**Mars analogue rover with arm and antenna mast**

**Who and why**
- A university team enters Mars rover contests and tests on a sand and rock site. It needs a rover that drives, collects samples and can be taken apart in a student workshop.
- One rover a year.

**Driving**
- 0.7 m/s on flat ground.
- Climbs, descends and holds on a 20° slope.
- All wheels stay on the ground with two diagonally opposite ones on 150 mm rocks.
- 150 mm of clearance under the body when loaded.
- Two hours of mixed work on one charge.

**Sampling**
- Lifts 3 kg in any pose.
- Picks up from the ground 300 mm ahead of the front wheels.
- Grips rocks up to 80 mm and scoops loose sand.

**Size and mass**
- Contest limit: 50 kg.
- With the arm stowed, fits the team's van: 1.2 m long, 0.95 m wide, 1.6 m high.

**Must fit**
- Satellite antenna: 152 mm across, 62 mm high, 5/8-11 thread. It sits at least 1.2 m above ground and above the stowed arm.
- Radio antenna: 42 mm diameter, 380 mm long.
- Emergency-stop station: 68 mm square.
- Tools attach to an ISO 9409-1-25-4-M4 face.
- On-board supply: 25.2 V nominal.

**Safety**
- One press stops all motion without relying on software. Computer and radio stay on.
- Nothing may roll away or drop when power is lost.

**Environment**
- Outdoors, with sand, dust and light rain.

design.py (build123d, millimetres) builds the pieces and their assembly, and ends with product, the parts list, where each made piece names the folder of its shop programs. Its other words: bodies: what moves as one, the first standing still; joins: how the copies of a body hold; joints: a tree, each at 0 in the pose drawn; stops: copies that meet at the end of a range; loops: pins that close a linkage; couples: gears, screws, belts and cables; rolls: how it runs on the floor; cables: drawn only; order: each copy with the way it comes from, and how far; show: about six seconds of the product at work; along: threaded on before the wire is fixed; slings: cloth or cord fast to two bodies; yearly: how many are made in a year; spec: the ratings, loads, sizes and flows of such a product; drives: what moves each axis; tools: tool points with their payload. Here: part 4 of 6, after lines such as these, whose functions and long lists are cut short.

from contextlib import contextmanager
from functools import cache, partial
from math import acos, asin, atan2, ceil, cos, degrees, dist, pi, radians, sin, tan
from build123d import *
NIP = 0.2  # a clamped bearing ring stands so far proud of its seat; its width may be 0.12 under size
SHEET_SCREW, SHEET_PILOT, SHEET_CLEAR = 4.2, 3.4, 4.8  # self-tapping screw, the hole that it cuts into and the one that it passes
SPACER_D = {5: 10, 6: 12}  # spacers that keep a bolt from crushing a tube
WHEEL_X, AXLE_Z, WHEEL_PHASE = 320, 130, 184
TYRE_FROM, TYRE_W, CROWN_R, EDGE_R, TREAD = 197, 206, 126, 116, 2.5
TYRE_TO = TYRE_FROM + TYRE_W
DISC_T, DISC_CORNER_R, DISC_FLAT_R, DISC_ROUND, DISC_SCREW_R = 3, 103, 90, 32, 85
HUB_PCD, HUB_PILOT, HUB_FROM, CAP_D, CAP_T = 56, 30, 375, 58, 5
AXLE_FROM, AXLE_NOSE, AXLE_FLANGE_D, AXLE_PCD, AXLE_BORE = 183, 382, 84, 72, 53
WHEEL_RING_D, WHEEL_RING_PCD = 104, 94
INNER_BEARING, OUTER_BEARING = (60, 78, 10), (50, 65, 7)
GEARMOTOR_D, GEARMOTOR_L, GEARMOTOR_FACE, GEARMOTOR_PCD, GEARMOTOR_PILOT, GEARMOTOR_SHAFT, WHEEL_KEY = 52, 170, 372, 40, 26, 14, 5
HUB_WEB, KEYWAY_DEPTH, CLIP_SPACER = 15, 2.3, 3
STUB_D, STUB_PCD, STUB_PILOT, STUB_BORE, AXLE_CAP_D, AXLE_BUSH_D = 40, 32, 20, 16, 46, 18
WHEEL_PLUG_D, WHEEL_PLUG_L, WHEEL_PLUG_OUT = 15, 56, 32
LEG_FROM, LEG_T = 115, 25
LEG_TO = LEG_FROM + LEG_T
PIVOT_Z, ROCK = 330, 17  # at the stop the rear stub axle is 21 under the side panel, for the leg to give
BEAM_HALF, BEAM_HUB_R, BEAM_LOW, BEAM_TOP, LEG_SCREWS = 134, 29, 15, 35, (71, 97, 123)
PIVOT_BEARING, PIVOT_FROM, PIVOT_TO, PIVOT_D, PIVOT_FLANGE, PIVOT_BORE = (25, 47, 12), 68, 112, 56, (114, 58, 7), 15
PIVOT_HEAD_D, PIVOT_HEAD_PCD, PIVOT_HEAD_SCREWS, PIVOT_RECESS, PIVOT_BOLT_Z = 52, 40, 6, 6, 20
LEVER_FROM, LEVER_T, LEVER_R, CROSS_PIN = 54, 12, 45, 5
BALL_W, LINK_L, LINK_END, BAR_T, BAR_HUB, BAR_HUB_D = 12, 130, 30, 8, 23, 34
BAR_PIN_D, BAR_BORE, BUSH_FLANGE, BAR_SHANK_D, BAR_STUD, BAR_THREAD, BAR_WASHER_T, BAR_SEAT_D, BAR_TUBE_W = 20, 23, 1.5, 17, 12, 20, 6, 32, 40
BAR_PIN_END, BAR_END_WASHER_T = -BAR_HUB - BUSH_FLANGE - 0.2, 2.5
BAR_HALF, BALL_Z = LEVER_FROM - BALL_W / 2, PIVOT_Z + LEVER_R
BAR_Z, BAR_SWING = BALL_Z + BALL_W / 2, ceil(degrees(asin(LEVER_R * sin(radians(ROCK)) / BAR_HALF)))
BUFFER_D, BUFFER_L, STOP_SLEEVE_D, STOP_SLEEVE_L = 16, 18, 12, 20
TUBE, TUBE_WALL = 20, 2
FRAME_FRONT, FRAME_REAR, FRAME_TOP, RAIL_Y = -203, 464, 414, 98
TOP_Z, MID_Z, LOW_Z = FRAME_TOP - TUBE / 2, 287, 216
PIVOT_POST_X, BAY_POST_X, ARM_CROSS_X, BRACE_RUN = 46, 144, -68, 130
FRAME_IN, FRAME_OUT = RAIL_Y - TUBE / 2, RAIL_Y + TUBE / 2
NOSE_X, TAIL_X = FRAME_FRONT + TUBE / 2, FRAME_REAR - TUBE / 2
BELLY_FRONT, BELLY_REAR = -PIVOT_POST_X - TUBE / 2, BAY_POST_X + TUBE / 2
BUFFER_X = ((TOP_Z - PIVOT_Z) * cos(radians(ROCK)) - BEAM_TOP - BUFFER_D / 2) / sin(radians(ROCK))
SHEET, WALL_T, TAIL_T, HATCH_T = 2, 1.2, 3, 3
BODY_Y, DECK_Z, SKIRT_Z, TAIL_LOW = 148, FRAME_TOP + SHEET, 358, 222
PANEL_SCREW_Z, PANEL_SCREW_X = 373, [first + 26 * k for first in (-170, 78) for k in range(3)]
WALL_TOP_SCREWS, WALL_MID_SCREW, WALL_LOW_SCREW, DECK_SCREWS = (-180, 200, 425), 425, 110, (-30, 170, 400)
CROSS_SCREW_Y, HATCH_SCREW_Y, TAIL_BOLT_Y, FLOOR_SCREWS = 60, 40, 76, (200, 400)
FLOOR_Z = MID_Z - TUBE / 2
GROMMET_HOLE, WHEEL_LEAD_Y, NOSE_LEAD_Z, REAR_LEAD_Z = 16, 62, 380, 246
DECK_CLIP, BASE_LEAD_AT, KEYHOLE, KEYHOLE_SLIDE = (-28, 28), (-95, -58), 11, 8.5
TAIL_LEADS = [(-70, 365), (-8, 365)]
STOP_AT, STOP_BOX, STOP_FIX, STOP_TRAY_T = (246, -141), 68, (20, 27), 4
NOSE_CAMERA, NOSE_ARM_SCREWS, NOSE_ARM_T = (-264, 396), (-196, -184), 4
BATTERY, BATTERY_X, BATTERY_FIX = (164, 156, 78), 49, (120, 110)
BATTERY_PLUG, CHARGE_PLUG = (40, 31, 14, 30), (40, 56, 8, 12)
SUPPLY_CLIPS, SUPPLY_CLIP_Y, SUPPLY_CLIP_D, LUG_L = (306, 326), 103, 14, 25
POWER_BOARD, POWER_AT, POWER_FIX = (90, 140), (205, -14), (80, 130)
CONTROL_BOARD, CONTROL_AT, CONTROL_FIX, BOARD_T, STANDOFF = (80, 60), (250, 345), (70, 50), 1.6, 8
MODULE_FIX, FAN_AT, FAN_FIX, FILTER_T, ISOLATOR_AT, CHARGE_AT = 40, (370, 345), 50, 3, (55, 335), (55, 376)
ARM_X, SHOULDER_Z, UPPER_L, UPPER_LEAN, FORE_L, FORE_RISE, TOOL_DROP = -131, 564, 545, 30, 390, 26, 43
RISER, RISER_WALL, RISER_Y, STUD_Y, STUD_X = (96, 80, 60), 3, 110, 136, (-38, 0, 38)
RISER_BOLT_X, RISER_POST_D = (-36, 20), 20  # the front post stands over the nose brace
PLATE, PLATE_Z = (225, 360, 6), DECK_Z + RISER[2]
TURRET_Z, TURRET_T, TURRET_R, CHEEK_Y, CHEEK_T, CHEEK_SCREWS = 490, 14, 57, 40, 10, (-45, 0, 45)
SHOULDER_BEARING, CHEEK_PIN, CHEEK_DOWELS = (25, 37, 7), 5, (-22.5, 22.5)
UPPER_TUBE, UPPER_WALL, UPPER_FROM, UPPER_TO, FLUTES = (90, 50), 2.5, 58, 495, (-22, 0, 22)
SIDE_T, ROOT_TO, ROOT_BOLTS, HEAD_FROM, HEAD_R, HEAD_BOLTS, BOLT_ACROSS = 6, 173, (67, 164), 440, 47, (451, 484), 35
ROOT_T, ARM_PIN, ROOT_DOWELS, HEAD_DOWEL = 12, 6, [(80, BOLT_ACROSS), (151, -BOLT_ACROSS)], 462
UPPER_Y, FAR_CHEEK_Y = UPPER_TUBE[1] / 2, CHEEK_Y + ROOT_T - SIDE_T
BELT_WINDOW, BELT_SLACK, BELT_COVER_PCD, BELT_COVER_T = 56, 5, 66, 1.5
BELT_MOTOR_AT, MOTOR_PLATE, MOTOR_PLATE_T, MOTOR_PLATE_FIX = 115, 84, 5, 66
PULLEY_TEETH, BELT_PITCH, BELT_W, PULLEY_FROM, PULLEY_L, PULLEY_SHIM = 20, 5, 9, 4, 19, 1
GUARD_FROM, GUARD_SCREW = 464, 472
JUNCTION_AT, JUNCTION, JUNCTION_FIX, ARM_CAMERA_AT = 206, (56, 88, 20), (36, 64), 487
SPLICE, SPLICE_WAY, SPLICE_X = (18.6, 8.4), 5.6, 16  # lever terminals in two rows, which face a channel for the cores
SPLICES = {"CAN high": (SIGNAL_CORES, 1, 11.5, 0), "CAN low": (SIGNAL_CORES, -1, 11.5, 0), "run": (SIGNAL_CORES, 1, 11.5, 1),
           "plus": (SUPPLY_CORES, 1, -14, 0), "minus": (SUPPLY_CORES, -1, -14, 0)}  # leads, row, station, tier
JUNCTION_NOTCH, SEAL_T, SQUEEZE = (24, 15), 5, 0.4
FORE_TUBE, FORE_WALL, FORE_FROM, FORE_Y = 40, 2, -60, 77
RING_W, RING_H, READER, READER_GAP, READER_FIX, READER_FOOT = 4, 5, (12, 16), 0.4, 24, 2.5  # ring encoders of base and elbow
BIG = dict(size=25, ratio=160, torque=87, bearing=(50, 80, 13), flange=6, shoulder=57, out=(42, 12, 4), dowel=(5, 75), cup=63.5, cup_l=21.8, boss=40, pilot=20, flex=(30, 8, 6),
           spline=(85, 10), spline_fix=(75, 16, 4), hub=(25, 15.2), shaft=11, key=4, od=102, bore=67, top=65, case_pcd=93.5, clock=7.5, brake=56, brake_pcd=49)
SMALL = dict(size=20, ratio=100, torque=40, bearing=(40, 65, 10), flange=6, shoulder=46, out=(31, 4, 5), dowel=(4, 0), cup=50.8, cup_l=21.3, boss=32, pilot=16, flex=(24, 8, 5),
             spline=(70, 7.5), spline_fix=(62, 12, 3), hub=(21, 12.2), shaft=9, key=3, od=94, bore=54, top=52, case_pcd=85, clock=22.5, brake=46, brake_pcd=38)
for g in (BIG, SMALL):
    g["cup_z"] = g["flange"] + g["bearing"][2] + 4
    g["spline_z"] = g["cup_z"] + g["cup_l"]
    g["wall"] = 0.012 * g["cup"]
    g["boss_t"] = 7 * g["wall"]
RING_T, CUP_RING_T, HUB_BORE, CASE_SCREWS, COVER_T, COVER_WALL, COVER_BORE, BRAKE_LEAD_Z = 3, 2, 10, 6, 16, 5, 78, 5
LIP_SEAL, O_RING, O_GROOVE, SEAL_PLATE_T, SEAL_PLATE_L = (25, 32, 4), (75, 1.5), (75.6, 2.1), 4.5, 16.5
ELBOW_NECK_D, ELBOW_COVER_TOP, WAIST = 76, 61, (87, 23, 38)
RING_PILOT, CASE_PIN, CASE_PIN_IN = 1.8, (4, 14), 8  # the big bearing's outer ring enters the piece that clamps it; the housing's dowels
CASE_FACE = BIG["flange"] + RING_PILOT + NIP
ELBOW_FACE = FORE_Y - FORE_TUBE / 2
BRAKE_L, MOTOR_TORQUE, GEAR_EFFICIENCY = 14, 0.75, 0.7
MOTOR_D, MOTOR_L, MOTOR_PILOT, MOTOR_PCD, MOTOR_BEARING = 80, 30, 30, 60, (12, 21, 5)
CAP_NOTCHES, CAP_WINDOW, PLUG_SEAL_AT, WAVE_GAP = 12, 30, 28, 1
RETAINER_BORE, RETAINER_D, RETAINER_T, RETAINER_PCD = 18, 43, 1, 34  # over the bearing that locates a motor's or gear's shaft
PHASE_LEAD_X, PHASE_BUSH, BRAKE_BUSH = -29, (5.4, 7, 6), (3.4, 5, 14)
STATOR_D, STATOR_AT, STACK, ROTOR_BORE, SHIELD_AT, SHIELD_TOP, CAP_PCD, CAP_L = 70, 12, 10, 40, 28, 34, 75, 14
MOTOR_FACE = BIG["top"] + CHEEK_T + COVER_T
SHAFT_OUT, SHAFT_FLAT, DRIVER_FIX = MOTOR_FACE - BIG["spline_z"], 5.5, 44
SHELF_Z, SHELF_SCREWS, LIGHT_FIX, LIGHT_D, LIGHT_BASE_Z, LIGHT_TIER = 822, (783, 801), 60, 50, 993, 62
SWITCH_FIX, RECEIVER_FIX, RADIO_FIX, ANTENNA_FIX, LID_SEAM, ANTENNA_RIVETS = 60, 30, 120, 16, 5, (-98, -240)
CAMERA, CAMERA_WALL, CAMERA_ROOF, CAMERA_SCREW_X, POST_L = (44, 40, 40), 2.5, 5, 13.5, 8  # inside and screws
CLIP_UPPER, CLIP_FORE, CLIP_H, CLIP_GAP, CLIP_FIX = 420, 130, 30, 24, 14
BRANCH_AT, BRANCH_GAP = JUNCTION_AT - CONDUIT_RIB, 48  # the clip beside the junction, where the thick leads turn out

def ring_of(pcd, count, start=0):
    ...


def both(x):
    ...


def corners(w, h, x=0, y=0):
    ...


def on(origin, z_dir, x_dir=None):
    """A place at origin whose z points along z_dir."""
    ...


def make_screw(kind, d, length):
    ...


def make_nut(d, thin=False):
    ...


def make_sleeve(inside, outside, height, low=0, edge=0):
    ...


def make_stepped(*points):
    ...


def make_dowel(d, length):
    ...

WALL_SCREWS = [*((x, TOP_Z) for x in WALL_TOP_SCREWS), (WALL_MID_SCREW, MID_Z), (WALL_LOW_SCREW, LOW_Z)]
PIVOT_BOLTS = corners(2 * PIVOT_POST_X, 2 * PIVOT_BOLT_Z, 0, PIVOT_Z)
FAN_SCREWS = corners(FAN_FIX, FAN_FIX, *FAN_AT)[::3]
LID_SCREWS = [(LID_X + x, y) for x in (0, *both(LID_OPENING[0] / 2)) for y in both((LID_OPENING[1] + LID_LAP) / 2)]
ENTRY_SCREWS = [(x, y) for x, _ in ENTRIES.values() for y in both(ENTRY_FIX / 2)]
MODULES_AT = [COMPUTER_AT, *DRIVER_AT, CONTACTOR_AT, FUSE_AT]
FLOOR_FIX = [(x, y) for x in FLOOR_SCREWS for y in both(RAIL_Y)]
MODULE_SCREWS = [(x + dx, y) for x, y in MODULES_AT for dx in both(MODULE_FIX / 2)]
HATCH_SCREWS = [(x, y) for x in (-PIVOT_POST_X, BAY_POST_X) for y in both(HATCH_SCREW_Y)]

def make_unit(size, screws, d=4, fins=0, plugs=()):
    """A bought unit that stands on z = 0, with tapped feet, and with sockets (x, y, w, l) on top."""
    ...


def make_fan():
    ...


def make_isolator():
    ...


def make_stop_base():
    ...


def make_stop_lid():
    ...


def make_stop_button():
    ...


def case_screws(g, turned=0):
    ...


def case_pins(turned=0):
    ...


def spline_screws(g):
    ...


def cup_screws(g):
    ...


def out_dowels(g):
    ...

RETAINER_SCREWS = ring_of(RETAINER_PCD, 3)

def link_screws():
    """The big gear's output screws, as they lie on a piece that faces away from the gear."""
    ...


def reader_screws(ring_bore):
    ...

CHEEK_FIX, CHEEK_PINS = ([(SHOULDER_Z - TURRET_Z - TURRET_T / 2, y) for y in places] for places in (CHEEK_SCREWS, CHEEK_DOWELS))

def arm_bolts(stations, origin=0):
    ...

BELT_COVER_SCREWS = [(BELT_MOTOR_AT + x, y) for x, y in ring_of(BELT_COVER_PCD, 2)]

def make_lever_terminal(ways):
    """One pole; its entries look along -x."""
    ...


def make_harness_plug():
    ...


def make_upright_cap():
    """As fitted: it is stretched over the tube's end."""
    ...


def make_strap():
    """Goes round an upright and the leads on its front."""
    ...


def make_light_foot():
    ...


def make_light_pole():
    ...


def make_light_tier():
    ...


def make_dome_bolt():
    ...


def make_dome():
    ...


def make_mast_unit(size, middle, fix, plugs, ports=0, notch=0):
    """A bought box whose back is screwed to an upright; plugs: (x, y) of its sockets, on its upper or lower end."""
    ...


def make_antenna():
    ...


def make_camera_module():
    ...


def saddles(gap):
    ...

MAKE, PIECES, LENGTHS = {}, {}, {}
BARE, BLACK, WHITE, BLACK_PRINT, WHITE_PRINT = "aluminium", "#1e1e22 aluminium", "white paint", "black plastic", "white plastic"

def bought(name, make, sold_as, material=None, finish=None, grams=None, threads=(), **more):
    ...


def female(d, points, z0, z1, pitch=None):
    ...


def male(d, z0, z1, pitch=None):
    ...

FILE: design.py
FEET = [(x, 0) for x in both(MODULE_FIX / 2)]
for name, size, sold_as, finish, grams, more in (
        ("Computer", (100, 100, 46), "embedded computer 12 V 25 W, with inertial sensor and eight-port video input", BLACK, 520, dict(fins=11, plugs=[(x, 0, 10, 84) for x in both(42)])),
        ("Wheel driver", (70, 80, 24), "dual brushless motor driver 24 V, 2 x 20 A, CAN, with Hall, encoder and enable inputs and low-side brake switches", BLACK, 190, dict(plugs=[(20, -24, 16, 9), (20, 24, 16, 9), (-20, 0, 12, 16)])),
        ("Contactor", (56, 42, 52), "sealed DC contactor 24 V coil 2 W, 100 A", BLACK_PRINT, 190, dict(plugs=[(-10, -12, 10, 10), (-10, 12, 10, 10), (18, -10, 6, 10)])),
        ("Main fuse", (60, 26, 22), "bolt-down fuse holder with fuse 32 V 80 A", BLACK_PRINT, 50, dict(plugs=[(-20, 0, 10, 10), (20, 0, 10, 10)]))):
    bought(name, partial(make_unit, size, FEET, **more), sold_as, "aluminium" if finish == BLACK else "PA6", finish, grams, female(4, FEET, 0, 9))
bought("Battery", partial(make_unit, BATTERY, corners(*BATTERY_FIX), 5, plugs=[BATTERY_PLUG, CHARGE_PLUG]), "lithium-ion battery pack in a hard case with threaded feet, 25.2 V 35 Ah, 7S7P, 120 A, with protection board, thermistor, 120 A socket and fused charging port", "ABS", "#2a4f9a plastic", 3800, female(5, corners(*BATTERY_FIX), 0, 9))
bought("Converter", partial(make_unit, (80, 60, 18), corners(*CONTROL_FIX), 3, fins=7, plugs=[(x, 0, 10, 36) for x in both(30)]), "DC converter 24 V to 12 V 8 A, potted", "aluminium", BARE, 170, female(3, corners(*CONTROL_FIX), 0, 9))
bought("Fan", make_fan, "axial fan 60 x 60 x 15, 24 V 1.7 W, 28 m3/h, with finger guard", "PBT", BLACK_PRINT, 42, female(4, corners(FAN_FIX, FAN_FIX), 0, 15))
ISOLATOR = "battery isolator switch 48 V 100 A, 22 mm panel hole"
bought("Isolator", make_isolator, ISOLATOR, "PA6", "light grey plastic", 90, male(21.8, 0, 14, 1.5))
bought("Isolator nut", partial(make_sleeve, 21.8, 30, 5), "panel nut M22 x 1.5", "PA6", "light grey plastic", 3, female(21.8, [(0, 0)], 0, 5, 1.5))
bought("Charging socket", partial(make_stepped, (0, -16), (GROMMET_HOLE - 0.2, -16), (GROMMET_HOLE - 0.2, TAIL_T), (20, TAIL_T), (20, TAIL_T + 4), (15, TAIL_T + 4), (15, TAIL_T + 16), (0, TAIL_T + 16)),
       "charging socket M12, L-coded, 63 V 16 A, for a 16 mm hole, with cap", "brass", "nickel", 26, male(GROMMET_HOLE - 0.2, TAIL_T, -10, 1.5))
bought("Charging socket nut", partial(make_sleeve, GROMMET_HOLE - 0.2, 21, 3), "panel nut M16 x 1.5", "brass", "nickel", 4, female(GROMMET_HOLE - 0.2, [(0, 0)], 0, 3, 1.5))
STOP = "emergency stop station 68 x 68, mushroom head, 2 NC, 24 V 3 A"
bought("Stop box base", make_stop_base, STOP, "ABS", BLACK_PRINT, 71, female(4, [(x, STOP_FIX[1]) for x in both(STOP_FIX[0])], 0, 9))
bought("Stop box lid", make_stop_lid, STOP, "ABS", "#f2c318 plastic", 40)
bought("Stop button", make_stop_button, STOP, "PA6", "#c8413c plastic", 28)
LIGHT = "LED stack light 50 mm, 24 V 4 W, four tiers, on a pole with foot"
bought("Light foot", make_light_foot, LIGHT, "PC", "#303034 plastic", 45, female(4, ring_of(LIGHT_FIX, 2), 0, 9))
bought("Light pole", make_light_pole, LIGHT, "aluminium", "#e6e6e6 paint", 60)
bought("Light base", partial(make_stepped, (0, 0), (30, 0), (46, 10), (48, 33), (0, 33)), LIGHT, "PC", "#303034 plastic", 50)
TIERS = {"Red tier": "#d0182c", "Amber tier": "#f07818", "Green tier": "#1c7058", "Blue tier": "#2838a0"}
for name, colour in TIERS.items():
    bought(name, make_light_tier, LIGHT, "PC", f"{colour} plastic", 45)
bought("Light cap", partial(make_stepped, (0, 0), (LIGHT_D + 2, 0), (LIGHT_D + 2, 9), (LIGHT_D - 2, 11), (0, 11)), LIGHT, "PC", "#24283c plastic", 12)
bought("Dome", make_dome, "multiband satellite antenna 152 x 62, 5/8-11 thread", "ASA", WHITE_PRINT, 400, female(15.875, [(0, 0)], 0, 18, 2.309))
bought("Dome bolt", make_dome_bolt, "socket cap screw 5/8-11 x 1", "stainless steel", "stainless steel", 80, male(15.875, 0, -25.4, 2.309))
bought("Antenna", make_antenna, "omnidirectional antenna 5 GHz, two ports, 42 x 380", "PVC", "#dcdcd6 plastic", 320)
for name, size, middle, fix, plugs, sold_as, grams in (
        ("Radio", (200, 112, 28), -26, RADIO_FIX, [(100, -8), (100, 12), (-100, -20), (-100, -50)], "outdoor radio 5 GHz, 24 V 8 W, Ethernet", 420),
        ("Network switch", (112, 110, 26), -35, SWITCH_FIX, [(-56, -70)], "network switch, five ports, 12 V 5 W", 200),
        ("Satellite receiver", (53, 75, 20), 0, RECEIVER_FIX, [(-26.5, 14), (-26.5, 28)], "RTK satellite receiver, USB 5 V 1 W, in case", 70)):
    bought(name, partial(make_mast_unit, size, middle, fix, plugs, 5 * ("switch" in name), 20 * ("receiver" in name)), sold_as, "ASA", WHITE_PRINT, grams, female(4, [(x, 0) for x in both(fix / 2)], 0, 12))
bought("Camera module", make_camera_module, "camera module 12 V 1.5 W, power over coax, M12 lens", "ABS", BLACK_PRINT, 32, female(3, [(CAMERA_SCREW_X, 0)], CAMERA[2] - CAMERA_ROOF, CAMERA[2] - CAMERA_ROOF - 6))
bought("Harness plug", make_harness_plug, "eight-way inline plug pair 15 A, keyed, with screw mount", "PA6", BLACK_PRINT, 22)
bought("Upright cap", make_upright_cap, f"push-on end cap for square tube {TUBE} x {TUBE}", "rubber EPDM", "black rubber", 3)
bought("Strap", make_strap, "hook-and-loop strap 24 mm", "nylon webbing", "black fabric", 3, flexible=True)
for ways in (3, 5):
    bought(f"Lever terminal {ways}", partial(make_lever_terminal, ways), f"lever splicing terminal, one pole, {ways} entries of 0.2 to 4 mm2, 32 A", "PA6", "#d87a28 plastic", 0.8 * ways)
for d, outside in SPACER_D.items():
    bought(f"Tube spacer M{d}", partial(make_sleeve, d + 0.3, outside, TUBE - TUBE_WALL, edge=0.2), f"aluminium round spacer M{d} x {TUBE - TUBE_WALL}, plain, outside {outside}", "aluminium", BARE, d - 2)

SCREW_NAMES = {"ISO4762": "Cap screw", "ISO7380": "Button screw", "ISO10642": "Countersunk screw", "ISO4026": "Set screw", "TAPPING": "Tapping screw", "FORMING": "Forming screw"}


def screw(kind, d, length):
    metric = kind.startswith("ISO")
    name = f"{SCREW_NAMES[kind]} {'M' * metric}{d}x{length}"
    LENGTHS[name] = length + 1
    if kind == "FORMING":
        bought(name, partial(make_screw, kind, d, length), f"countersunk thread-forming screw for plastics {d} x {length}", "steel", "zinc steel", round(d * d * length / 170, 1), male(d, -d / 2, -length, -0.45 * d))
    else:
        bought(name, partial(make_screw, kind, d, length), f"{kind} {'M' * metric}{d}x{length}", finish="zinc steel")
    return name


def gear_screw(d, length):
    """Class 12.9, tightened with a torque wrench: 4.5 N m for M4, 9 for M5 and 15 for M6."""
    name = f"Gear screw M{d}x{length}"
    LENGTHS[name] = length + 1
    bought(name, partial(make_screw, "ISO4762", d, length), f"ISO4762 M{d}x{length} 12.9", finish="black steel")
    return name


def locked_screw(d, length):
    """Precoated, for a place where a loose screw would fall into a motor or gear."""
    name = f"Cap screw M{d}x{length}, thread lock"
    LENGTHS[name] = length + 1
    bought(name, partial(make_screw, "ISO4762", d, length), f"ISO4762 M{d}x{length}", finish="zinc steel")
    return name


def dowel(d, length):
    name = f"Dowel {d}x{length}"
    LENGTHS[name] = length + 1
    bought(name, partial(make_dowel, d, length), f"ISO2338 {d}x{length}", finish="bright steel")
    return name


cap, button, sunk, grub, forming = (partial(screw, kind) for kind in ("ISO4762", "ISO7380", "ISO10642", "ISO4026", "FORMING"))
tapping = partial(screw, "TAPPING", SHEET_SCREW)
for d in (4, 5, 6, BAR_STUD):
    bought(f"Lock nut M{d}", partial(make_nut, d), f"ISO10511 M{d}")
bought("Jam nut", partial(make_nut, 8, True), "ISO4035 M8")


# ================================================================ Where each copy goes, on which body, and in which order
# Screws in tapped metal have medium threadlocker, which also seals the gears' through holes; the spigots of gear housings and covers have liquid gasket,
# and a bead of silicone closes the walls round the pivot housings and along the frame. All boards are varnished.
# "glue" on a round seat between metals is retaining compound.
PLACES, BODIES, JOINS, GROUPS, STEPS, STATE = {}, {"frame": []}, [], [], [[]], {"body": "frame"}
X, Y, Z = Vector(1, 0, 0), Vector(0, 1, 0), Vector(0, 0, 1)
FLIP, TRAVEL = Rot(180, 0, 0), 250


def spot(place, x=0, y=0, z=0):
    return [round(v, 3) for v in (place * Pos(x, y, z)).position]


def way(place, x=0, y=0, z=1):
    return [round(v, 6) for v in ((place * Pos(x, y, z)).position - place.position).normalized()]


def copy_of(piece, place, body=None):
    PLACES.setdefault(piece, []).append(place)
    name = f"{piece}-{len(PLACES[piece])}"
    BODIES.setdefault(body or STATE["body"], []).append(name)
    return name


def step(names, source=None, travel=None, **more):
    STEPS[-1].append({"put": list(names), **({"from": list(source), "travel": travel or TRAVEL} if source else {}), **more})


def put(piece, place, source=1, body=None, travel=None, **more):
    """One copy. It comes from source: a direction, 1 or -1 along its own z, or None if it lies there first."""
    name = copy_of(piece, place, body)
    step([name], way(place, z=source) if source in (1, -1) else source, travel or LENGTHS.get(piece), **more)
    return name


def fasten(piece, place, z, points, side=1, body=None, travel=None, **more):
    """Screws or nuts on the face at height z of place; side -1: from below."""
    names = [copy_of(piece, place * Pos(x, y, z) * (FLIP if side < 0 else Pos()), body) for x, y in points]
    step(names, way(place, z=side), travel or LENGTHS.get(piece, 25) + 2, **more)
    return names


def unit(parts, source, travel=None):
    """The parts (piece, place, body) of one bought unit, in one step."""
    names = [copy_of(*part) for part in parts]
    step(names, way(parts[0][1], z=source) if source in (1, -1) else source, travel)
    return names


def rings(name, place, inner_body, outer_body, source):
    return unit([(f"{name} inner", place, inner_body), (f"{name} outer", place, outer_body)], source)


def join(a, b, how):
    JOINS.append([a, b, how])


def pin(d, length, place, z, points, into, side=1, body=None):
    """Dowels, driven in from side of place until their leading ends lie at height z."""
    for name in fasten(dowel(d, length), place, z, points, side, body):
        join(name, into, "press")


@contextmanager
def group(name, source, body=None, travel=None, **more):
    """What is built aside, and then brought in from source."""
    before = STATE["body"]
    STATE["body"] = body or before
    STEPS.append([])
    yield
    GROUPS.append({"group": name, "steps": STEPS.pop()})
    STATE["body"] = before
    step([f"@{name}"], source, travel, **more)

def outward(s, w, x=0, z=0):
    """On side s at station w, looking outward, with its y up."""
    return on((x, s * w, z), (0, s, 0), (-s, 0, 0))


def side_view(y):
    """A place whose x and y are the rover's x and z."""
    return on((0, y, 0), (0, -1, 0))


def spacers(d, face, points):
    """Into the tube whose opened wall is face."""
    fasten(f"Tube spacer M{d}", face, TUBE_WALL - TUBE, points, travel=TUBE)


def rivet_nuts(face, points, tubes):
    for (x, y), tube in zip(points, tubes):
        join(put("Rivet nut", face * Pos(x, y, 0) * FLIP, -1, travel=20), tube, "crimp")


def camera(name, foot, aim, screw_name, nut_at=None):
    put("Camera post", foot, travel=20)
    place = foot * Pos(0, 0, POST_L) * Rot(0, 0, aim)
    put("Camera case", place, travel=20)
    fasten(screw_name, place, 4, [(0, 0)], travel=60)
    if nut_at:
        fasten("Lock nut M4", foot, nut_at, [(0, 0)], -1, travel=10)
    put("Camera module", place, way(place, -1, 0, 0), travel=60)
    fasten(sunk(3, 10), place, CAMERA[2], [(CAMERA_SCREW_X, 0)])
    CAMERAS[name] = place * Pos(-CAMERA[0] / 2 - 10, 0, CAMERA[2] / 2 + 2)


def clip(place, gap=CLIP_GAP):
    name = put("Conduit clip" if gap == CLIP_GAP else "Branch clip", place)
    fasten(tapping(13), place, 6, [(x, 0) for x in both(CLIP_FIX / 2)], travel=40)
    return name, [place * Pos(x, 0, CLIP_H) for x in saddles(gap)], STATE["body"]


SIDES, CAMERAS, WORLD = {-1: "left", 1: "right"}, {}, Pos()
JOINTS, DRIVES, COUPLES, LOOP_PINS, STOPS, ROLLING = [], [], [], [], [], []


def hinge(name, base, moves, place, limits=None, **more):
    JOINTS.append({"name": name, "type": "hinge", "on": base, "moves": moves, "at": spot(place), "axis": way(place), **({"range": list(limits)} if limits else {}), **more})


def drive(joint, by, rated, peak, speed):
    DRIVES.append({"joint": joint, "by": list(by), "rated": rated, "peak": peak, "speed": speed, "brake": True})


def geared(g):
    """The lesser of what the gear bears and what the motor gives through it."""
    return min(g["torque"], round(MOTOR_TORQUE * g["ratio"] * GEAR_EFFICIENCY))


# ---- The frame, TIG welded; the beads are dressed flush where a panel, nut or bush lies on them, and screw holes are drilled afterwards
def cross(piece, x, z, turned=90):
    return put(piece, Pos(x, 0, z) * Rot(0, 0, turned), Y)


def frame_side(s):
    y = s * RAIL_Y
    upright = lambda x: on((x, y, 0), (s, 0, 0), (0, 0, 1))
    top = put("Top rail", Pos(0, y, TOP_Z), None)
    for x in RISER_BOLT_X:
        join(put("Frame bush", Pos(ARM_X + x, y, FRAME_TOP - TUBE)), top, "weld")
    for x in both(BUFFER_X):
        join(put("Frame bush", outward(s, FRAME_IN, x, TOP_Z)), top, "weld")
    posts = [put(piece, upright(x), -Z) for piece, x in (("Pivot post", -PIVOT_POST_X), ("Pivot post", PIVOT_POST_X), ("Bay post", BAY_POST_X))]
    brace = put("Nose brace", on((BELLY_FRONT - BRACE_RUN, y, FRAME_TOP - TUBE), (0, -1, 0), (1, 0, -1)), -Z)
    belly, tail = put("Belly rail", Pos(0, y, LOW_Z), -Z), put("Tail post", upright(TAIL_X), -Z)
    bay = put("Bay rail", Pos(0, y, MID_Z), -Z)
    for a, b in [*((post, rail) for post in posts for rail in (top, belly)), (tail, top), (tail, bay), (bay, posts[2]), (brace, top), (brace, posts[0])]:
        join(a, b, "weld")
    return top, belly, bay


with group("left frame side", None):
    left_rails = frame_side(-1)
CROSSES = [(cross(piece, x, TOP_Z), 0) for piece, x in (("Cross tube", NOSE_X), ("Cross tube", ARM_CROSS_X), ("Wide cross tube", LINK_L), ("Tail cross tube", TAIL_X))] + [(cross("Tail cross tube", TAIL_X, MID_Z), 2)]
BELLY_CROSSES = {x: cross("Belly cross tube", x, LOW_Z, turned) for x, turned in ((-PIVOT_POST_X, -90), (BAY_POST_X, 90))}
with group("right frame side", Y):
    right_rails = frame_side(1)
for tube, k in CROSSES + [(tube, 1) for tube in BELLY_CROSSES.values()]:
    join(tube, left_rails[k], "weld")
    join(tube, right_rails[k], "weld")
join(put("Pin seat", Pos(LINK_L, 0, FRAME_TOP - TUBE)), CROSSES[2][0], "weld")
BELLY_ENDS, CROSS_SCREWS = [on((BELLY_FRONT, 0, LOW_Z), (-1, 0, 0)), on((BELLY_REAR, 0, LOW_Z), (1, 0, 0))], [(y, 0) for y in both(CROSS_SCREW_Y)]
for face, (x, tube) in zip(BELLY_ENDS, BELLY_CROSSES.items()):
    rivet_nuts(face, CROSS_SCREWS, [tube] * 2)
    rivet_nuts(Pos(x, 0, LOW_Z - TUBE / 2) * FLIP, [(0, y) for y in both(HATCH_SCREW_Y)], [tube] * 2)
rivet_nuts(Pos(0, 0, FLOOR_Z) * FLIP, FLOOR_FIX, [right_rails[2], left_rails[2]] * 2)
SUPPLY_CLIPS_AT = [Pos(x, SUPPLY_CLIP_Y, MID_Z + TUBE / 2) * Rot(0, 0, 180) for x in SUPPLY_CLIPS]
for at in SUPPLY_CLIPS_AT:
    put("Supply clip", at, travel=20)
    fasten(tapping(9.5), at, 2.4, [(0, 0)])

# ---- Walls, rocker pivots and the differential
BUFFERS, PIVOT_RINGS = {}, []
for s, side in SIDES.items():
    housing_at, wall_at, outside = outward(s, PIVOT_FROM, 0, PIVOT_Z), side_view(s * (FRAME_OUT + WALL_T / 2) + WALL_T / 2), WALL_T * (s < 0)
    spacers(5, outward(s, FRAME_IN, 0, PIVOT_Z) * FLIP, corners(2 * PIVOT_POST_X, 2 * PIVOT_BOLT_Z))
    with group(f"{side} pivot", -s * Y, travel=50):
        housing = put("Pivot housing", housing_at, None)
        for z, source in ((0, -1), (PIVOT_TO - PIVOT_FROM - PIVOT_BEARING[2], 1)):
            inner, outer = rings("Rocker bearing", housing_at * Pos(0, 0, z), f"{side} rocker", "frame", source)
            join(outer, housing, "press")
            PIVOT_RINGS.append((s, inner))
    with group(f"{side} wall", s * Y):
        wall = put("Inner wall", wall_at, None)
        if s < 0:
            for x, z in corners(*CONTROL_FIX, *CONTROL_AT):
                join(put("Standoff", wall_at * Pos(x, z, WALL_T) * FLIP, -1), wall, "press")
            CONTROL = wall_at * Pos(*CONTROL_AT, WALL_T - STANDOFF) * FLIP
            put("Control board", CONTROL)
            fasten(button(3, 8), CONTROL, BOARD_T, corners(*CONTROL_FIX))
            put("Vent filter", wall_at * Pos(*FAN_AT, -FILTER_T), -1)
            fasten(button(4, 10), wall_at, WALL_T, FAN_SCREWS)
            fasten("Lock nut M4", wall_at, -FILTER_T, FAN_SCREWS, -1)
        else:
            put("Converter", wall_at * Pos(*CONTROL_AT, WALL_T))
            fasten(button(3, 8), wall_at, 0, corners(*CONTROL_FIX, *CONTROL_AT), -1)
            put("Vent filter", wall_at * Pos(*FAN_AT, WALL_T))
            put("Fan", wall_at * Pos(*FAN_AT, WALL_T + FILTER_T))
            fasten(button(4, 12), wall_at, 0, FAN_SCREWS, -1)
    fasten(button(5, 30), wall_at, outside, PIVOT_BOLTS, -s)
    fasten(tapping(13), wall_at, outside, WALL_SCREWS, -s)
    for x in both(BUFFER_X):
        stop_at = outward(s, FRAME_OUT, x, TOP_Z)
        stop_sleeve = put("Stop sleeve", stop_at)
        BUFFERS[s, x > 0] = put("Rocker buffer", stop_at * Pos(0, 0, STOP_SLEEVE_L - BUFFER_L))
        join(BUFFERS[s, x > 0], stop_sleeve, "glue")
        fasten(cap(8, 40), stop_at, STOP_SLEEVE_L, [(0, 0)])

BAR = Pos(LINK_L, 0, BAR_Z)
put("Bar pin", BAR, -1, travel=60)
put("Bar washer", Pos(LINK_L, 0, FRAME_TOP))
put(f"Lock nut M{BAR_STUD}", Pos(LINK_L, 0, FRAME_TOP + BAR_WASHER_T))
with group("differential bar", -Z, "bar", 60):
    bar = put("Differential bar", BAR, None)
    for face in (Pos(0, 0, BAR_T), Pos(0, 0, -BAR_HUB) * FLIP):
        join(put("Bar bush", BAR * face), bar, "press")
put("Bar end washer", BAR * Pos(0, 0, BAR_PIN_END) * FLIP, travel=20)
fasten(button(6, 10), BAR, BAR_PIN_END - BAR_END_WASHER_T, [(0, 0)], -1)
hinge("differential", "frame", "bar", BAR, (-BAR_SWING, BAR_SWING))

for s, side in SIDES.items():
    rocker, link, lever_at = f"{side} rocker", f"{side} link", outward(s, LEVER_FROM, 0, PIVOT_Z)
    shaft = put("Rocker shaft", lever_at, 1, rocker)
    JOINS += [[inner, shaft, "glue"] for at, inner in PIVOT_RINGS if at == s]
    join(put("Shaft plug", outward(s, LEG_FROM + PIVOT_RECESS - 5, 0, PIVOT_Z), 1, rocker, 20), shaft, "glue")
    put("Lever shim", lever_at * Pos(0, 0, LEVER_T), -1, rocker, 20)
    front_eye, rear_eye = on((0, s * BAR_HALF, BALL_Z), (-1, 0, 0), (0, 0, 1)), on((LINK_L, s * BAR_HALF, BALL_Z), (1, 0, 0), (0, 1, 0))
    with group(f"{side} link", -s * Y, link, LEVER_T + 3):
        put("Link sleeve", front_eye * Pos(0, 0, LINK_END - LINK_L), None)
        for eye, carrier in ((front_eye, rocker), (rear_eye, "bar")):
            put("Jam nut", eye * Pos(0, 0, -LINK_END))
            unit([("Rod end", eye, link), ("Rod end ball", eye, carrier)], 1)
        lever = put("Rocker lever", lever_at, 1, rocker)
        fasten(cap(8, 25), lever_at, -BALL_W, [(0, LEVER_R)], -1, rocker)
    join(put("Lever pin", on((-20, s * (LEVER_FROM + LEVER_T / 2), PIVOT_Z), (1, 0, 0)), -1, rocker), lever, "press")
    fasten(cap(8, 20), BAR, -BALL_W, [(0, s * BAR_HALF)], -1, "bar")
    beam_at = outward(s, LEG_FROM, 0, PIVOT_Z)
    with group(f"{side} rocker", s * Y, rocker):
        beam = put("Rocker beam", beam_at, None)
        for leg_at in (beam_at, beam_at * Pos(0, 0, LEG_T) * Rot(0, 180, 0)):
            put("Spring leg", leg_at, -Z)  # drawn unloaded: under the rover's weight a leg bends and twists, so that its wheel rises 9 mm and leans 2 degrees
        fasten(cap(6, 30), Pos(0, s * (LEG_FROM + LEG_T / 2), PIVOT_Z), BEAM_TOP - 6.5, [(x, 0) for u in LEG_SCREWS for x in both(u)])
    fasten(button(6, 25), beam_at, LEG_T, ring_of(PIVOT_HEAD_PCD, PIVOT_HEAD_SCREWS), 1, rocker)
    hinge(rocker, "frame", rocker, on((0, s * LEG_FROM, PIVOT_Z), (0, 1, 0)), (-ROCK, ROCK))
    JOINTS.append({"name": link, "type": "ball", "on": rocker, "moves": link, "at": spot(front_eye), "axis": [0, 1, 0], "range": {"tilt": [-6, 6], "lean": [-6, 6], "turn": [-25, 25]}})
    LOOP_PINS.append({"between": [link, "bar"], "type": "ball", "at": spot(rear_eye), "axis": [0, 0, 1]})
    STOPS += [{"joint": rocker, "at": at, "between": [beam, BUFFERS[s, at < 0]]} for at in both(ROCK)]

# ---- Wheels
WHEELS, AXLE_BUSHES = {}, []
for s, side in SIDES.items():
    for x, end in ((-WHEEL_X, "front"), (WHEEL_X, "rear")):
        rocker, wheel = f"{side} rocker", f"{side} {end} wheel"
        corner = (cos(radians(WHEEL_PHASE)), 0, sin(radians(WHEEL_PHASE)))
        fixed, turning = outward(s, 0, x, AXLE_Z), on((x, 0, AXLE_Z), (0, s, 0), corner)
        with group(wheel, s * Y, wheel):
            tube = put("Axle tube", fixed * Pos(0, 0, AXLE_FROM), None, rocker)
            motor = unit([("Wheel motor", fixed * Pos(0, 0, GEARMOTOR_FACE), rocker), ("Wheel motor shaft", turning * Pos(0, 0, GEARMOTOR_FACE), wheel)], -1)
            fasten(cap(5, 20), fixed, AXLE_NOSE, ring_of(GEARMOTOR_PCD, 4), 1, rocker)
            with group(f"{wheel} inner side", s * Y):
                ring = put("Wheel bearing ring", turning * Pos(0, 0, TYRE_FROM), None)
                join(rings("Inner wheel bearing", turning * Pos(0, 0, TYRE_FROM), rocker, wheel, -1)[1], ring, "press")
                put("Inner disc", turning * Pos(0, 0, TYRE_FROM - DISC_T), -1)
                fasten(button(4, 10), turning, TYRE_FROM - DISC_T, ring_of(WHEEL_RING_PCD, 5), -1)
            put("Circlip spacer", fixed * Pos(0, 0, TYRE_FROM + INNER_BEARING[2]), 1, rocker)
            join(put("Circlip", fixed * Pos(0, 0, TYRE_FROM + INNER_BEARING[2] + CLIP_SPACER), 1, rocker), tube, "snap")
            with group(f"{wheel} hub", s * Y):
                hub = put("Wheel hub", turning * Pos(0, 0, HUB_FROM), None)
                join(rings("Outer wheel bearing", turning * Pos(0, 0, HUB_FROM), rocker, wheel, -1)[1], hub, "press")
            with group(f"{wheel} tyre", s * Y):
                rim = put("Rim", turning * Pos(0, 0, TYRE_FROM), None)
                tyre = put("Tyre", on((x, s * (TYRE_FROM + TYRE_W / 2), AXLE_Z), (0, -1, 0), corner), s * Y)
                join(tyre, rim, "glue")  # toughened acrylic on primed faces, injected 20 deep under both ends of the lining
            fasten(forming(4, 20), turning, TYRE_FROM - DISC_T, ring_of(2 * DISC_SCREW_R, 5), -1)
            put("Outer disc", turning * Pos(0, 0, TYRE_TO))
            fasten(forming(4, 20), turning, TYRE_TO + DISC_T, ring_of(2 * DISC_SCREW_R, 5))
            put("Hub cap", turning * Pos(0, 0, TYRE_TO + DISC_T))
            fasten(cap(6, 20), turning, TYRE_TO + DISC_T + CAP_T, ring_of(HUB_PCD, 4, 45))
            put("Stub axle", fixed * Pos(0, 0, LEG_TO), -1, rocker)
            fasten(cap(5, 14), fixed, AXLE_FROM - 6, ring_of(AXLE_PCD, 4), -1, rocker)
        cap_at = fixed * Pos(0, 0, LEG_FROM - CAP_T)
        axle_cap = put("Axle cap", cap_at, -1, rocker, 30)
        fasten(sunk(5, 40), cap_at, 0, ring_of(STUB_PCD, 4, 45), -1, rocker)
        bush = put("Axle cable bush", cap_at, -1, rocker, 10)
        join(bush, axle_cap, "snap")
        AXLE_BUSHES.append((bush, cap_at, rocker))
        hinge(wheel, rocker, wheel, on((x, s * TYRE_FROM, AXLE_Z), (0, -1, 0)))
        drive(wheel, motor, 15, 30, 396)
        ROLLING.append([wheel, tyre])
        WHEELS[s, x] = fixed

# ---- Tail, mast tie and deck
TAIL = on((FRAME_REAR, 0, 0), (1, 0, 0), (0, 1, 0))
spacers(6, TAIL, [(y, z) for y in both(TAIL_BOLT_Y) for z in (MID_Z, TOP_Z)])
with group("tail", X):
    tail_panel = put("Tail panel", TAIL, None)
    for y, z in TAIL_LEADS:
        join(put("Tail grommet", TAIL * Pos(y, z, 0)), tail_panel, "snap")
    put("Isolator", TAIL * Pos(*ISOLATOR_AT), -1)
    put("Isolator nut", TAIL * Pos(*ISOLATOR_AT, TAIL_T))
    put("Charging socket", TAIL * Pos(*CHARGE_AT))
    put("Charging socket nut", TAIL * Pos(*CHARGE_AT) * FLIP)
with group("mast tie", X):
    put("Mast tie", Pos(FRAME_REAR + TAIL_T + TUBE / 2, 0, TOP_Z) * Rot(0, 0, 90), None)
    spacers(6, TAIL * Pos(0, TOP_Z, TAIL_T) * FLIP, [(y, 0) for y in both(TAIL_BOLT_Y)])
for z, outer, length in ((TOP_Z, TUBE, 50), (MID_Z, 0, 30)):
    fasten(cap(6, length), TAIL, TAIL_T + outer, [(y, z) for y in both(TAIL_BOLT_Y)])
    fasten("Lock nut M6", TAIL, -TUBE, [(y, z) for y in both(TAIL_BOLT_Y)], -1)

with group("deck", Z):
    deck = put("Deck", WORLD, None)
    for s in SIDES:
        for x in PANEL_SCREW_X:
            join(put("Clinch nut", outward(s, BODY_Y - SHEET, x, PANEL_SCREW_Z) * FLIP), deck, "press")
    nose_arm = side_view(SHEET + NOSE_ARM_T - BODY_Y) * Pos(0, NOSE_CAMERA[1], 0)
    put("Nose camera arm", nose_arm, -1, travel=20)
    fasten(sunk(3, 6), nose_arm, NOSE_ARM_T + SHEET, [(x, 0) for x in NOSE_ARM_SCREWS])
    for x, y in LID_SCREWS + ENTRY_SCREWS:
        join(put("Clinch nut", Pos(x, y, FRAME_TOP) * FLIP), deck, "press")
    join(put("Deck grommet", Pos(*BASE_LEAD_AT, FRAME_TOP)), deck, "snap")
fasten(tapping(13), WORLD, DECK_Z, [(x, y) for x in DECK_SCREWS for y in both(RAIL_Y)])
deck_clip = clip(Pos(*DECK_CLIP, DECK_Z))


# ---- Joint drives
def retainer(face, body):
    """On the face in which a bearing's seat opens."""
    put("Bearing retainer", face, 1, body, 40)
    fasten(locked_screw(3, 5), face, RETAINER_T, RETAINER_SCREWS, 1, body)


def joint_motor(place, body, rotor_body):
    housing = put("Motor housing", place, None, body)
    front = rings("Motor bearing", place, rotor_body, body, 1)
    join(front[1], housing, "press")
    retainer(place * Pos(0, 0, MOTOR_BEARING[2]), body)
    stator = put("Stator", place * Pos(0, 0, STATOR_AT), 1, body)
    join(stator, housing, "glue")
    with group(rotor_body, way(place), rotor_body):
        shaft = put("Motor shaft", place, None)
        rotor = put("Rotor", place * Pos(0, 0, STATOR_AT - 0.5))
        join(rotor, shaft, "glue")
        join(put("Encoder magnet", place * Pos(0, 0, SHIELD_TOP - 2)), shaft, "glue")
        rear = rings("Motor bearing", place * Pos(0, 0, SHIELD_AT - WAVE_GAP), rotor_body, body, 1)
        join(rear[0], shaft, "glue")
    with group(f"{rotor_body} shield", way(place), body):
        shield = put("End shield", place * Pos(0, 0, SHIELD_AT), None)
        put("Wave washer", place * Pos(0, 0, SHIELD_AT - WAVE_GAP + MOTOR_BEARING[2]), -1, travel=20)
        join(put("Phase lead bush", place * Pos(PHASE_LEAD_X, 0, SHIELD_AT), travel=10), shield, "glue")
    join(front[0], shaft, "glue")  # the front bearing locates the shaft both ways; the rear one slides in the shield, and the wave washer preloads both
    SHAFTS[rotor_body] = shaft
    top = place * Pos(0, 0, SHIELD_TOP)
    with group(f"{rotor_body} driver", way(place), body):
        _, plugs = unit([("Servo driver", top, body), ("Servo driver plugs", top, body)], None)
        join(put("Plug seal", top * on((PLUG_SEAL_AT, 0, 0), (1, 0, 0), (0, 1, 0)), travel=20), plugs, "press")
    fasten(cap(2.5, 10), top, 3 + BOARD_T, ring_of(DRIVER_FIX, 2, 90), 1, body)
    put("Motor cap", top, 1, body)
    fasten(cap(2.5, 22), top, CAP_L, ring_of(CAP_PCD, 3, 60), 1, body)
    hinge(rotor_body, body, rotor_body, place)
    MOTORS[rotor_body] = place
    return stator, rotor


def gear_unit(g, fixed, output, body, link):
    """Housing, output bearing, hub, flexspline and circular spline, filled with grease."""
    name, output_name, ring_name = ("Gear", "Output", "Cup ring") if g is BIG else ("Elbow", "Elbow", "Elbow cup ring")
    housing = HOUSINGS[link] = put(f"{name} housing", fixed, None, body)
    inner, outer = rings(f"{output_name} bearing", fixed * Pos(0, 0, g["flange"]), link, body, -1)
    join(outer, housing, "press")
    hub = HUBS[link] = put(f"{output_name} hub", output, 1, link)
    join(hub, inner, "press")
    join(put("Hub plug", output * Pos(0, 0, g["cup_z"] - 3), 1, link), hub, "glue")
    flexspline = put(f"{name} flexspline", output * Pos(0, 0, g["spline_z"]) * Rot(0, 0, g["clock"]), 1, link)
    put(ring_name, output * Pos(0, 0, g["cup_z"] + g["boss_t"]), 1, link)
    fasten(gear_screw(g["flex"][2], 20 if g is BIG else 16), output, g["cup_z"] + g["boss_t"] + CUP_RING_T, cup_screws(g), 1, link)
    put(f"{name} circular spline", fixed * Pos(0, 0, g["spline_z"]), 1, body)
    if g is BIG:
        fasten(cap(4, 20), fixed, g["spline_z"] + g["spline"][1], spline_screws(g), 1, body)
    return flexspline


def shaft_key(name, g, fixed, rotor_body):
    put(f"{name} key", fixed * on((g["shaft"] / 2 - 0.6 * g["key"], 0, g["spline_z"] + (7.5 if g is BIG else 6)), (1, 0, 0), (0, 0, 1)), 1, rotor_body, 8)


def wave_generator(name, g, fixed, rotor_body):
    end = fixed * Pos(0, 0, g["spline_z"])
    generator = put(f"{name} wave generator", end, -1, rotor_body)
    put("Shaft end washer", end * FLIP, 1, rotor_body)
    fasten(cap(3, 8), end, -1.2, [(0, 0)], -1, rotor_body)
    return generator


def brake(name, place, body, rotor_body):
    return unit([(f"{name} brake", place, body), (f"{name} brake hub", place, rotor_body)], 1)[1]


def motor_end(joint, fixed, body, flexspline):
    """Motor, cover, brake, seals and wave generator go in as one."""
    rotor_body = f"{joint} rotor"
    with group(f"{joint} motor", way(fixed), body):
        motor = joint_motor(fixed * Pos(0, 0, MOTOR_FACE), body, rotor_body)
        cover_at = fixed * Pos(0, 0, MOTOR_FACE - COVER_T)
        cover = put("Gear cover", cover_at, -1)
        join(put("Brake lead bush", cover_at * on((BIG["od"] / 2 + 0.5 - BRAKE_BUSH[2], 0, BRAKE_LEAD_Z), (1, 0, 0)), travel=15), cover, "glue")
        ceiling = fixed * Pos(0, 0, MOTOR_FACE - COVER_WALL) * FLIP
        fasten(sunk(4, 10), ceiling, 0, ring_of(MOTOR_PCD, 4, 45))
        join(brake("Gear", ceiling, body, rotor_body), SHAFTS[rotor_body], "glue")
        shaft_key("Gear", BIG, fixed, rotor_body)
        plate_at = ceiling * Pos(0, 0, BRAKE_L)
        with group(f"{joint} seals", way(plate_at)):
            plate = put("Seal plate", plate_at, None)
            join(put("Lip seal", plate_at * Pos(0, 0, SEAL_PLATE_L - LIP_SEAL[2])), plate, "press")
            put("Cover O-ring", plate_at * Pos(0, 0, SEAL_PLATE_T / 2), -1)
        fasten(cap(3, 22), plate_at, SEAL_PLATE_T, ring_of(BIG["brake_pcd"], 3))
        generator = wave_generator("Gear", BIG, fixed, rotor_body)
    fasten(cap(4, 35), fixed, MOTOR_FACE, case_screws(BIG), 1, body)
    COUPLES.append({"follows": rotor_body, "drive": joint, "ratio": -BIG["ratio"], "between": [generator, flexspline], "unit": True})
    return motor


# ---- Arm plate with the base joint
MOTORS, SHAFTS, HUBS, HOUSINGS, ARM = {}, {}, {}, {}, Pos(ARM_X, 0, 0)
BASE_GEAR = ARM * Pos(0, 0, PLATE_Z + RING_PILOT + BIG["flange"]) * FLIP
with group("arm base", Z):
    base_cup = gear_unit(BIG, BASE_GEAR, BASE_GEAR, "frame", "turret")
    pin(*CASE_PIN, BASE_GEAR, CASE_FACE + CASE_PIN_IN, case_pins(), HOUSINGS["turret"], -1)
    put("Spacer ring", BASE_GEAR * Pos(0, 0, BIG["top"]))
    join(put("Deck seal", ARM * Pos(0, 0, DECK_Z), -1), HOUSINGS["turret"], "press")
    drive("base", motor_end("base", BASE_GEAR * Rot(0, 0, 360 / CASE_SCREWS), "frame", base_cup), geared(BIG), 176, 30)
    arm_plate = put("Arm plate", ARM * Pos(0, 0, PLATE_Z))
    join(put("Plate grommet", Pos(*BASE_LEAD_AT, PLATE_Z)), arm_plate, "snap")
    fasten(cap(4, 16), ARM, PLATE_Z + PLATE[2], case_screws(BIG))
    for s in SIDES:
        put("Riser", ARM * Pos(0, s * RISER_Y, PLATE_Z - RISER[2] / 2) * Rot(0, 0, 90 + 90 * s), -1)
    studs = [(x, y) for x in STUD_X for y in both(STUD_Y)]
    fasten(cap(6, 30), ARM, PLATE_Z - RISER_WALL, studs, -1)
    fasten("Lock nut M6", ARM, PLATE_Z + PLATE[2], studs)
for x in RISER_BOLT_X:
    for y in both(RAIL_Y):
        put("Riser post", ARM * Pos(x, y, DECK_Z + RISER_WALL), X if x > 0 else -X, travel=45)
fasten(sunk(8, 85), ARM, PLATE_Z + PLATE[2], [(x, y) for x in RISER_BOLT_X for y in both(RAIL_Y)])
hinge("base", "frame", "turret", BASE_GEAR, (-150, 150))

# ---- The underside is closed
with group("nose", -X):
    nose = put("Nose panel", WORLD, None)
    for y in both(WHEEL_LEAD_Y):
        join(put("Nose grommet", on((FRAME_FRONT, y, NOSE_LEAD_Z), (-1, 0, 0))), nose, "snap")
fasten(tapping(13), on((FRAME_FRONT, 0, TOP_Z), (-1, 0, 0)), WALL_T, CROSS_SCREWS)
fasten(button(5, 16), BELLY_ENDS[0], WALL_T, CROSS_SCREWS)
POWER = Pos(*POWER_AT, FLOOR_Z - SHEET + STANDOFF)
with group("electronics bay", -Z):
    floor = put("Bay floor", WORLD, None)
    for x, y in corners(*POWER_FIX, *POWER_AT):
        join(put("Standoff", Pos(x, y, FLOOR_Z - SHEET), -1), floor, "press")
    put("Power board", POWER)
    fasten(button(3, 8), POWER, BOARD_T, corners(*POWER_FIX))
    for piece, at in zip(("Computer", "Wheel driver", "Wheel driver", "Contactor", "Main fuse"), MODULES_AT):
        put(piece, Pos(*at, FLOOR_Z))
    fasten(button(4, 8), WORLD, FLOOR_Z - SHEET, MODULE_SCREWS, -1)
    for y in both(WHEEL_LEAD_Y):
        join(put("Deck grommet", on((BELLY_REAR, y, REAR_LEAD_Z), (1, 0, 0))), floor, "snap")
fasten(button(5, 16), WORLD, FLOOR_Z - SHEET, FLOOR_FIX, -1)
fasten(button(5, 16), BELLY_ENDS[1], SHEET, CROSS_SCREWS)
HATCH_Z = LOW_Z - TUBE / 2 - HATCH_T
with group("battery", -Z):
    put("Battery hatch", Pos(0, 0, HATCH_Z), None)
    put("Battery", Pos(BATTERY_X, 0, HATCH_Z + HATCH_T))
    fasten(button(5, 10), WORLD, HATCH_Z, corners(*BATTERY_FIX, BATTERY_X), -1)
fasten(button(5, 16), WORLD, HATCH_Z, HATCH_SCREWS, -1)
for bush, cap_at, rocker in AXLE_BUSHES:
    join(put("Wheel plug", cap_at * Pos(0, 0, -WHEEL_PLUG_OUT), -1, rocker, 40), bush, "press")

# ---- The arm
UPPER = on((ARM_X, 0, SHOULDER_Z), (0, -1, 0)) * Rot(0, 0, 90 - UPPER_LEAN)
FORE = UPPER * Pos(UPPER_L, 0, -FORE_Y) * Rot(0, 0, 90 + UPPER_LEAN - FORE_RISE)
WRIST = FORE * Pos(FORE_L, 0, 0) * Rot(0, 0, FORE_RISE + TOOL_DROP)
TOOL = WRIST * on((0, 0, 0), (1, 0, 0), (0, -1, 0))
SHOULDER_GEAR, SHOULDER_OUT = on((ARM_X, UPPER_Y, SHOULDER_Z), (0, -1, 0)), UPPER * Pos(0, 0, -UPPER_Y)
ELBOW, ELBOW_OUT = UPPER * Pos(UPPER_L, 0, 0), FORE * Pos(0, 0, FORE_TUBE / 2)
ELBOW_GEAR, PLATE_FACE = ELBOW * Pos(0, 0, -ELBOW_FACE), UPPER_Y + SIDE_T
ROOT_FACE = UPPER_Y + ROOT_T


def ring_reader(name, face, ring_bore, body, screw_name):
    at = face * Pos(reader_screws(ring_bore)[0][0] - READER_FOOT, 0, 0)
    put(f"{name} encoder head", at, 1, body, 20)
    fasten(screw_name, face, 3, reader_screws(ring_bore), 1, body)
    return at


turret_flange = put("Turret flange", BASE_GEAR, -1, "turret")
join(put("Base encoder ring", ARM * Pos(0, 0, PLATE_Z + PLATE[2] + 1), 1, "turret"), turret_flange, "glue")
BASE_READER = ring_reader("Base", ARM * Pos(0, 0, PLATE_Z + PLATE[2]), BIG["shoulder"], "frame", cap(3, 8))
turret_base = put("Turret base", ARM * Pos(0, 0, TURRET_Z), 1, "turret")
pin(BIG["dowel"][0], 32, BASE_GEAR, BIG["flange"] + 8, out_dowels(BIG), HUBS["turret"], -1, "turret")
fasten(gear_screw(4, 35), ARM, TURRET_Z + TURRET_T - 4.5, link_screws(), 1, "turret")


def pulley(place, body):
    name = put("Pulley", place, -1 if body == "elbow rotor" else 1, body)
    put(grub(4, 6), place * on((SHAFT_FLAT + 6, 0, 4), (1, 0, 0)), 1, body)
    return name

with group("upper arm", Z, "upper arm"):
    upper_tube = put("Upper arm tube", UPPER, None)
    join(put("Tube cap", UPPER * on((UPPER_FROM, 0, 0), (1, 0, 0)), -1), upper_tube, "glue")
    root_plate = put("Drive root plate", UPPER * Pos(0, 0, -ROOT_FACE), -1)
    pin(ARM_PIN, 16, UPPER, 16 - ROOT_FACE, ROOT_DOWELS, root_plate, -1)
    put("Motor root plate", UPPER * Pos(0, 0, UPPER_Y))
    fasten(cap(5, 65), UPPER, 3 - ROOT_FACE, arm_bolts(ROOT_BOLTS), -1)
    with group("elbow gear", Y):
        elbow_cup = gear_unit(SMALL, ELBOW_GEAR, ELBOW_OUT, "upper arm", "forearm")
        with group("elbow input", -Y):
            cover = put("Elbow cover", ELBOW_GEAR * Pos(0, 0, SMALL["spline_z"] + SMALL["spline"][1]), None)
            seat_at = ELBOW_GEAR * Pos(0, 0, ELBOW_COVER_TOP - 1 - MOTOR_BEARING[2])
            inner, outer = rings("Motor bearing", seat_at, "elbow input", "upper arm", -1)
            join(outer, cover, "press")
            retainer(seat_at * FLIP, "upper arm")
            SHAFTS["elbow input"] = put("Elbow shaft", ELBOW_GEAR * Pos(0, 0, SMALL["spline_z"]), -1, "elbow input")
            join(SHAFTS["elbow input"], inner, "glue")
            shaft_key("Elbow", SMALL, ELBOW_GEAR, "elbow input")
            elbow_generator = wave_generator("Elbow", SMALL, ELBOW_GEAR, "elbow input")
        fasten(cap(3, 30), ELBOW_GEAR, ELBOW_COVER_TOP, spline_screws(SMALL))
        put("Pulley shim", ELBOW * Pos(0, 0, PULLEY_FROM - PULLEY_SHIM), 1, "elbow input")
        elbow_pulley = pulley(ELBOW * Pos(0, 0, PULLEY_FROM), "elbow input")
        head_plate = put("Gear head plate", ELBOW * Pos(0, 0, -PLATE_FACE))
        join(put("Elbow encoder ring", ELBOW_GEAR * Pos(0, 0, SMALL["flange"] + NIP), -1), HOUSINGS["forearm"], "glue")
        put("Elbow clamp ring", ELBOW_GEAR * Pos(0, 0, SMALL["flange"] - RING_T), -1)
        fasten(button(4, 30), ELBOW_GEAR, SMALL["flange"] - RING_T, case_screws(SMALL), -1)
    BELT_MOTOR = UPPER * Pos(BELT_MOTOR_AT, 0, PLATE_FACE + MOTOR_PLATE_T) * Rot(0, 0, -90)
    with group("elbow motor", -Y):
        drive("elbow", joint_motor(BELT_MOTOR, "upper arm", "elbow rotor"), geared(SMALL), 82, 30)
        put("Motor plate", UPPER * Pos(BELT_MOTOR_AT, 0, PLATE_FACE), -1)
        fasten(cap(4, 10), BELT_MOTOR, -MOTOR_PLATE_T, ring_of(MOTOR_PCD, 4, 45), -1)
        motor_pulley = pulley(BELT_MOTOR * Pos(0, 0, PULLEY_FROM - PLATE_FACE - MOTOR_PLATE_T), "elbow rotor")
    belt = put("Belt", UPPER * Pos((BELT_MOTOR_AT + UPPER_L) / 2, 0, PULLEY_FROM + PULLEY_L - 1.5 - BELT_W), None, in_place="threaded")
    with group("elbow brake plate", -Y):  # its bearing slides on the shaft, 2 clear of the pulley, whatever the tube's size
        plate = put("Brake head plate", ELBOW * Pos(0, 0, UPPER_Y), None)
        join(rings("Motor bearing", ELBOW * Pos(0, 0, UPPER_Y), "elbow input", "upper arm", -1)[1], plate, "press")
    pin(ARM_PIN, 60, UPPER, 1 - PLATE_FACE, arm_bolts([HEAD_DOWEL]), head_plate)
    fasten(cap(5, 70), UPPER, PLATE_FACE, arm_bolts(HEAD_BOLTS))
    fasten("Lock nut M5", UPPER, -PLATE_FACE, arm_bolts(HEAD_BOLTS), -1)
    fasten(cap(4, 10), BELT_MOTOR, 0, corners(MOTOR_PLATE_FIX, MOTOR_PLATE_FIX))  # the belt is tensioned now, with both bearings of the elbow's shaft in place
    put("Belt cover", UPPER * Pos(BELT_MOTOR_AT, 0, -ROOT_FACE - BELT_COVER_T), -1)
    fasten(button(3, 8), UPPER, -ROOT_FACE - BELT_COVER_T, BELT_COVER_SCREWS, -1)
    brake("Elbow", ELBOW * Pos(0, 0, PLATE_FACE), "upper arm", "elbow input")
    fasten(cap(3, 18), ELBOW, PLATE_FACE + BRAKE_L, ring_of(SMALL["brake_pcd"], 3))
    put("Shaft end washer", ELBOW * Pos(0, 0, PLATE_FACE + BRAKE_L), 1, "elbow input")
    fasten(button(3, 8), ELBOW, PLATE_FACE + BRAKE_L + 1.2, [(0, 0)], 1, "elbow input")
    put("Belt guard", ELBOW, way(UPPER, 1, 0, 0))
    for side in (-1, 1):
        put(tapping(9.5), UPPER * on((GUARD_SCREW, side * HEAD_R, 0), (0, side, 0)))
    JUNCTION_FACE, TERMINALS = UPPER * Pos(JUNCTION_AT, 0, UPPER_Y), {}
    for pole, (leads, row, y, tier) in SPLICES.items():  # each is wired in the hand, and then stuck down
        at = JUNCTION_FACE * Pos(row * SPLICE_X, y, tier * SPLICE[1]) * Rot(0, 0, 90 - 90 * row)
        TERMINALS[pole] = put(f"Lever terminal {len(leads)}", at, travel=20), at
        join(TERMINALS[pole][0], TERMINALS["CAN high"][0] if tier else upper_tube, "glue")
    join(put("Junction seal", JUNCTION_FACE * on((0, SEAL_T - JUNCTION[1] / 2, 0), (0, -1, 0)), way(UPPER), travel=20), upper_tube, "glue")
    put("Junction cover", JUNCTION_FACE)
    fasten(tapping(25), UPPER, UPPER_Y + JUNCTION[2], corners(*JUNCTION_FIX, JUNCTION_AT))
    camera("arm", UPPER * Pos(ARM_CAMERA_AT, 0, PLATE_FACE), 90, cap(4, 16))
    arm_clips = [clip(UPPER * on((at, s * UPPER_TUBE[0] / 2, 0), (0, s, 0)), gap) for at, s, gap in ((BRANCH_AT, -1, BRANCH_GAP), (CLIP_UPPER, 1, CLIP_GAP))]
    with group("shoulder gear", -Y, "turret"):
        shoulder_cup = gear_unit(BIG, SHOULDER_GEAR, SHOULDER_OUT, "turret", "upper arm")
        put("Clamp ring", SHOULDER_GEAR * Pos(0, 0, BIG["flange"] - RING_T), -1)
        fasten(button(4, 14), SHOULDER_GEAR, BIG["flange"] - RING_T, case_screws(BIG), -1)
        pin(*CASE_PIN, SHOULDER_GEAR, BIG["top"] - CASE_PIN_IN, case_pins(), HOUSINGS["upper arm"])
        put("Output flange", SHOULDER_OUT, -1, "upper arm")
    pin(BIG["dowel"][0], 26, SHOULDER_OUT, 26 - ROOT_T, out_dowels(BIG), HUBS["upper arm"], -1)
    pin_at = UPPER * Pos(0, 0, -ROOT_FACE) * FLIP
    shoulder_pin = put("Shoulder pin", pin_at)
    fasten(gear_screw(4, 35), pin_at, 4, link_screws())
    join(put("Encoder magnet", pin_at * Pos(0, 0, FAR_CHEEK_Y + 6.5 - ROOT_FACE)), shoulder_pin, "glue")
    CHEEKS = {s: on((ARM_X, y, SHOULDER_Z), (0, s, 0), (0, 0, -1)) for s, y in zip(SIDES, (-CHEEK_Y, FAR_CHEEK_Y))}
    put("Drive cheek", CHEEKS[-1], 1, "turret")
    drive("shoulder", motor_end("shoulder", SHOULDER_GEAR, "turret", shoulder_cup), geared(BIG), 176, 20)
    with group("bearing cheek", Y, "turret"):
        cheek = put("Bearing cheek", CHEEKS[1], None)
        join(rings("Shoulder bearing", CHEEKS[1] * Pos(0, 0, 1), "upper arm", "turret", -1)[1], cheek, "press")
        put("Joint encoder", CHEEKS[1] * Pos(0, 0, CHEEK_T))
        fasten(cap(3, 12), CHEEKS[1], CHEEK_T + 4, ring_of(48, 2))
for s in SIDES:
    pin(CHEEK_PIN, 20, CHEEKS[s], CHEEK_T - 20, CHEEK_PINS, turret_base, 1, "turret")
    fasten(cap(6, 16), CHEEKS[s], CHEEK_T - 6, CHEEK_FIX, 1, "turret", 70)
hinge("shoulder", "turret", "upper arm", SHOULDER_GEAR, (-5, 115))
hinge("elbow", "upper arm", "forearm", ELBOW_GEAR, (-110, 60))
hinge("elbow input", "upper arm", "elbow input", ELBOW_GEAR)
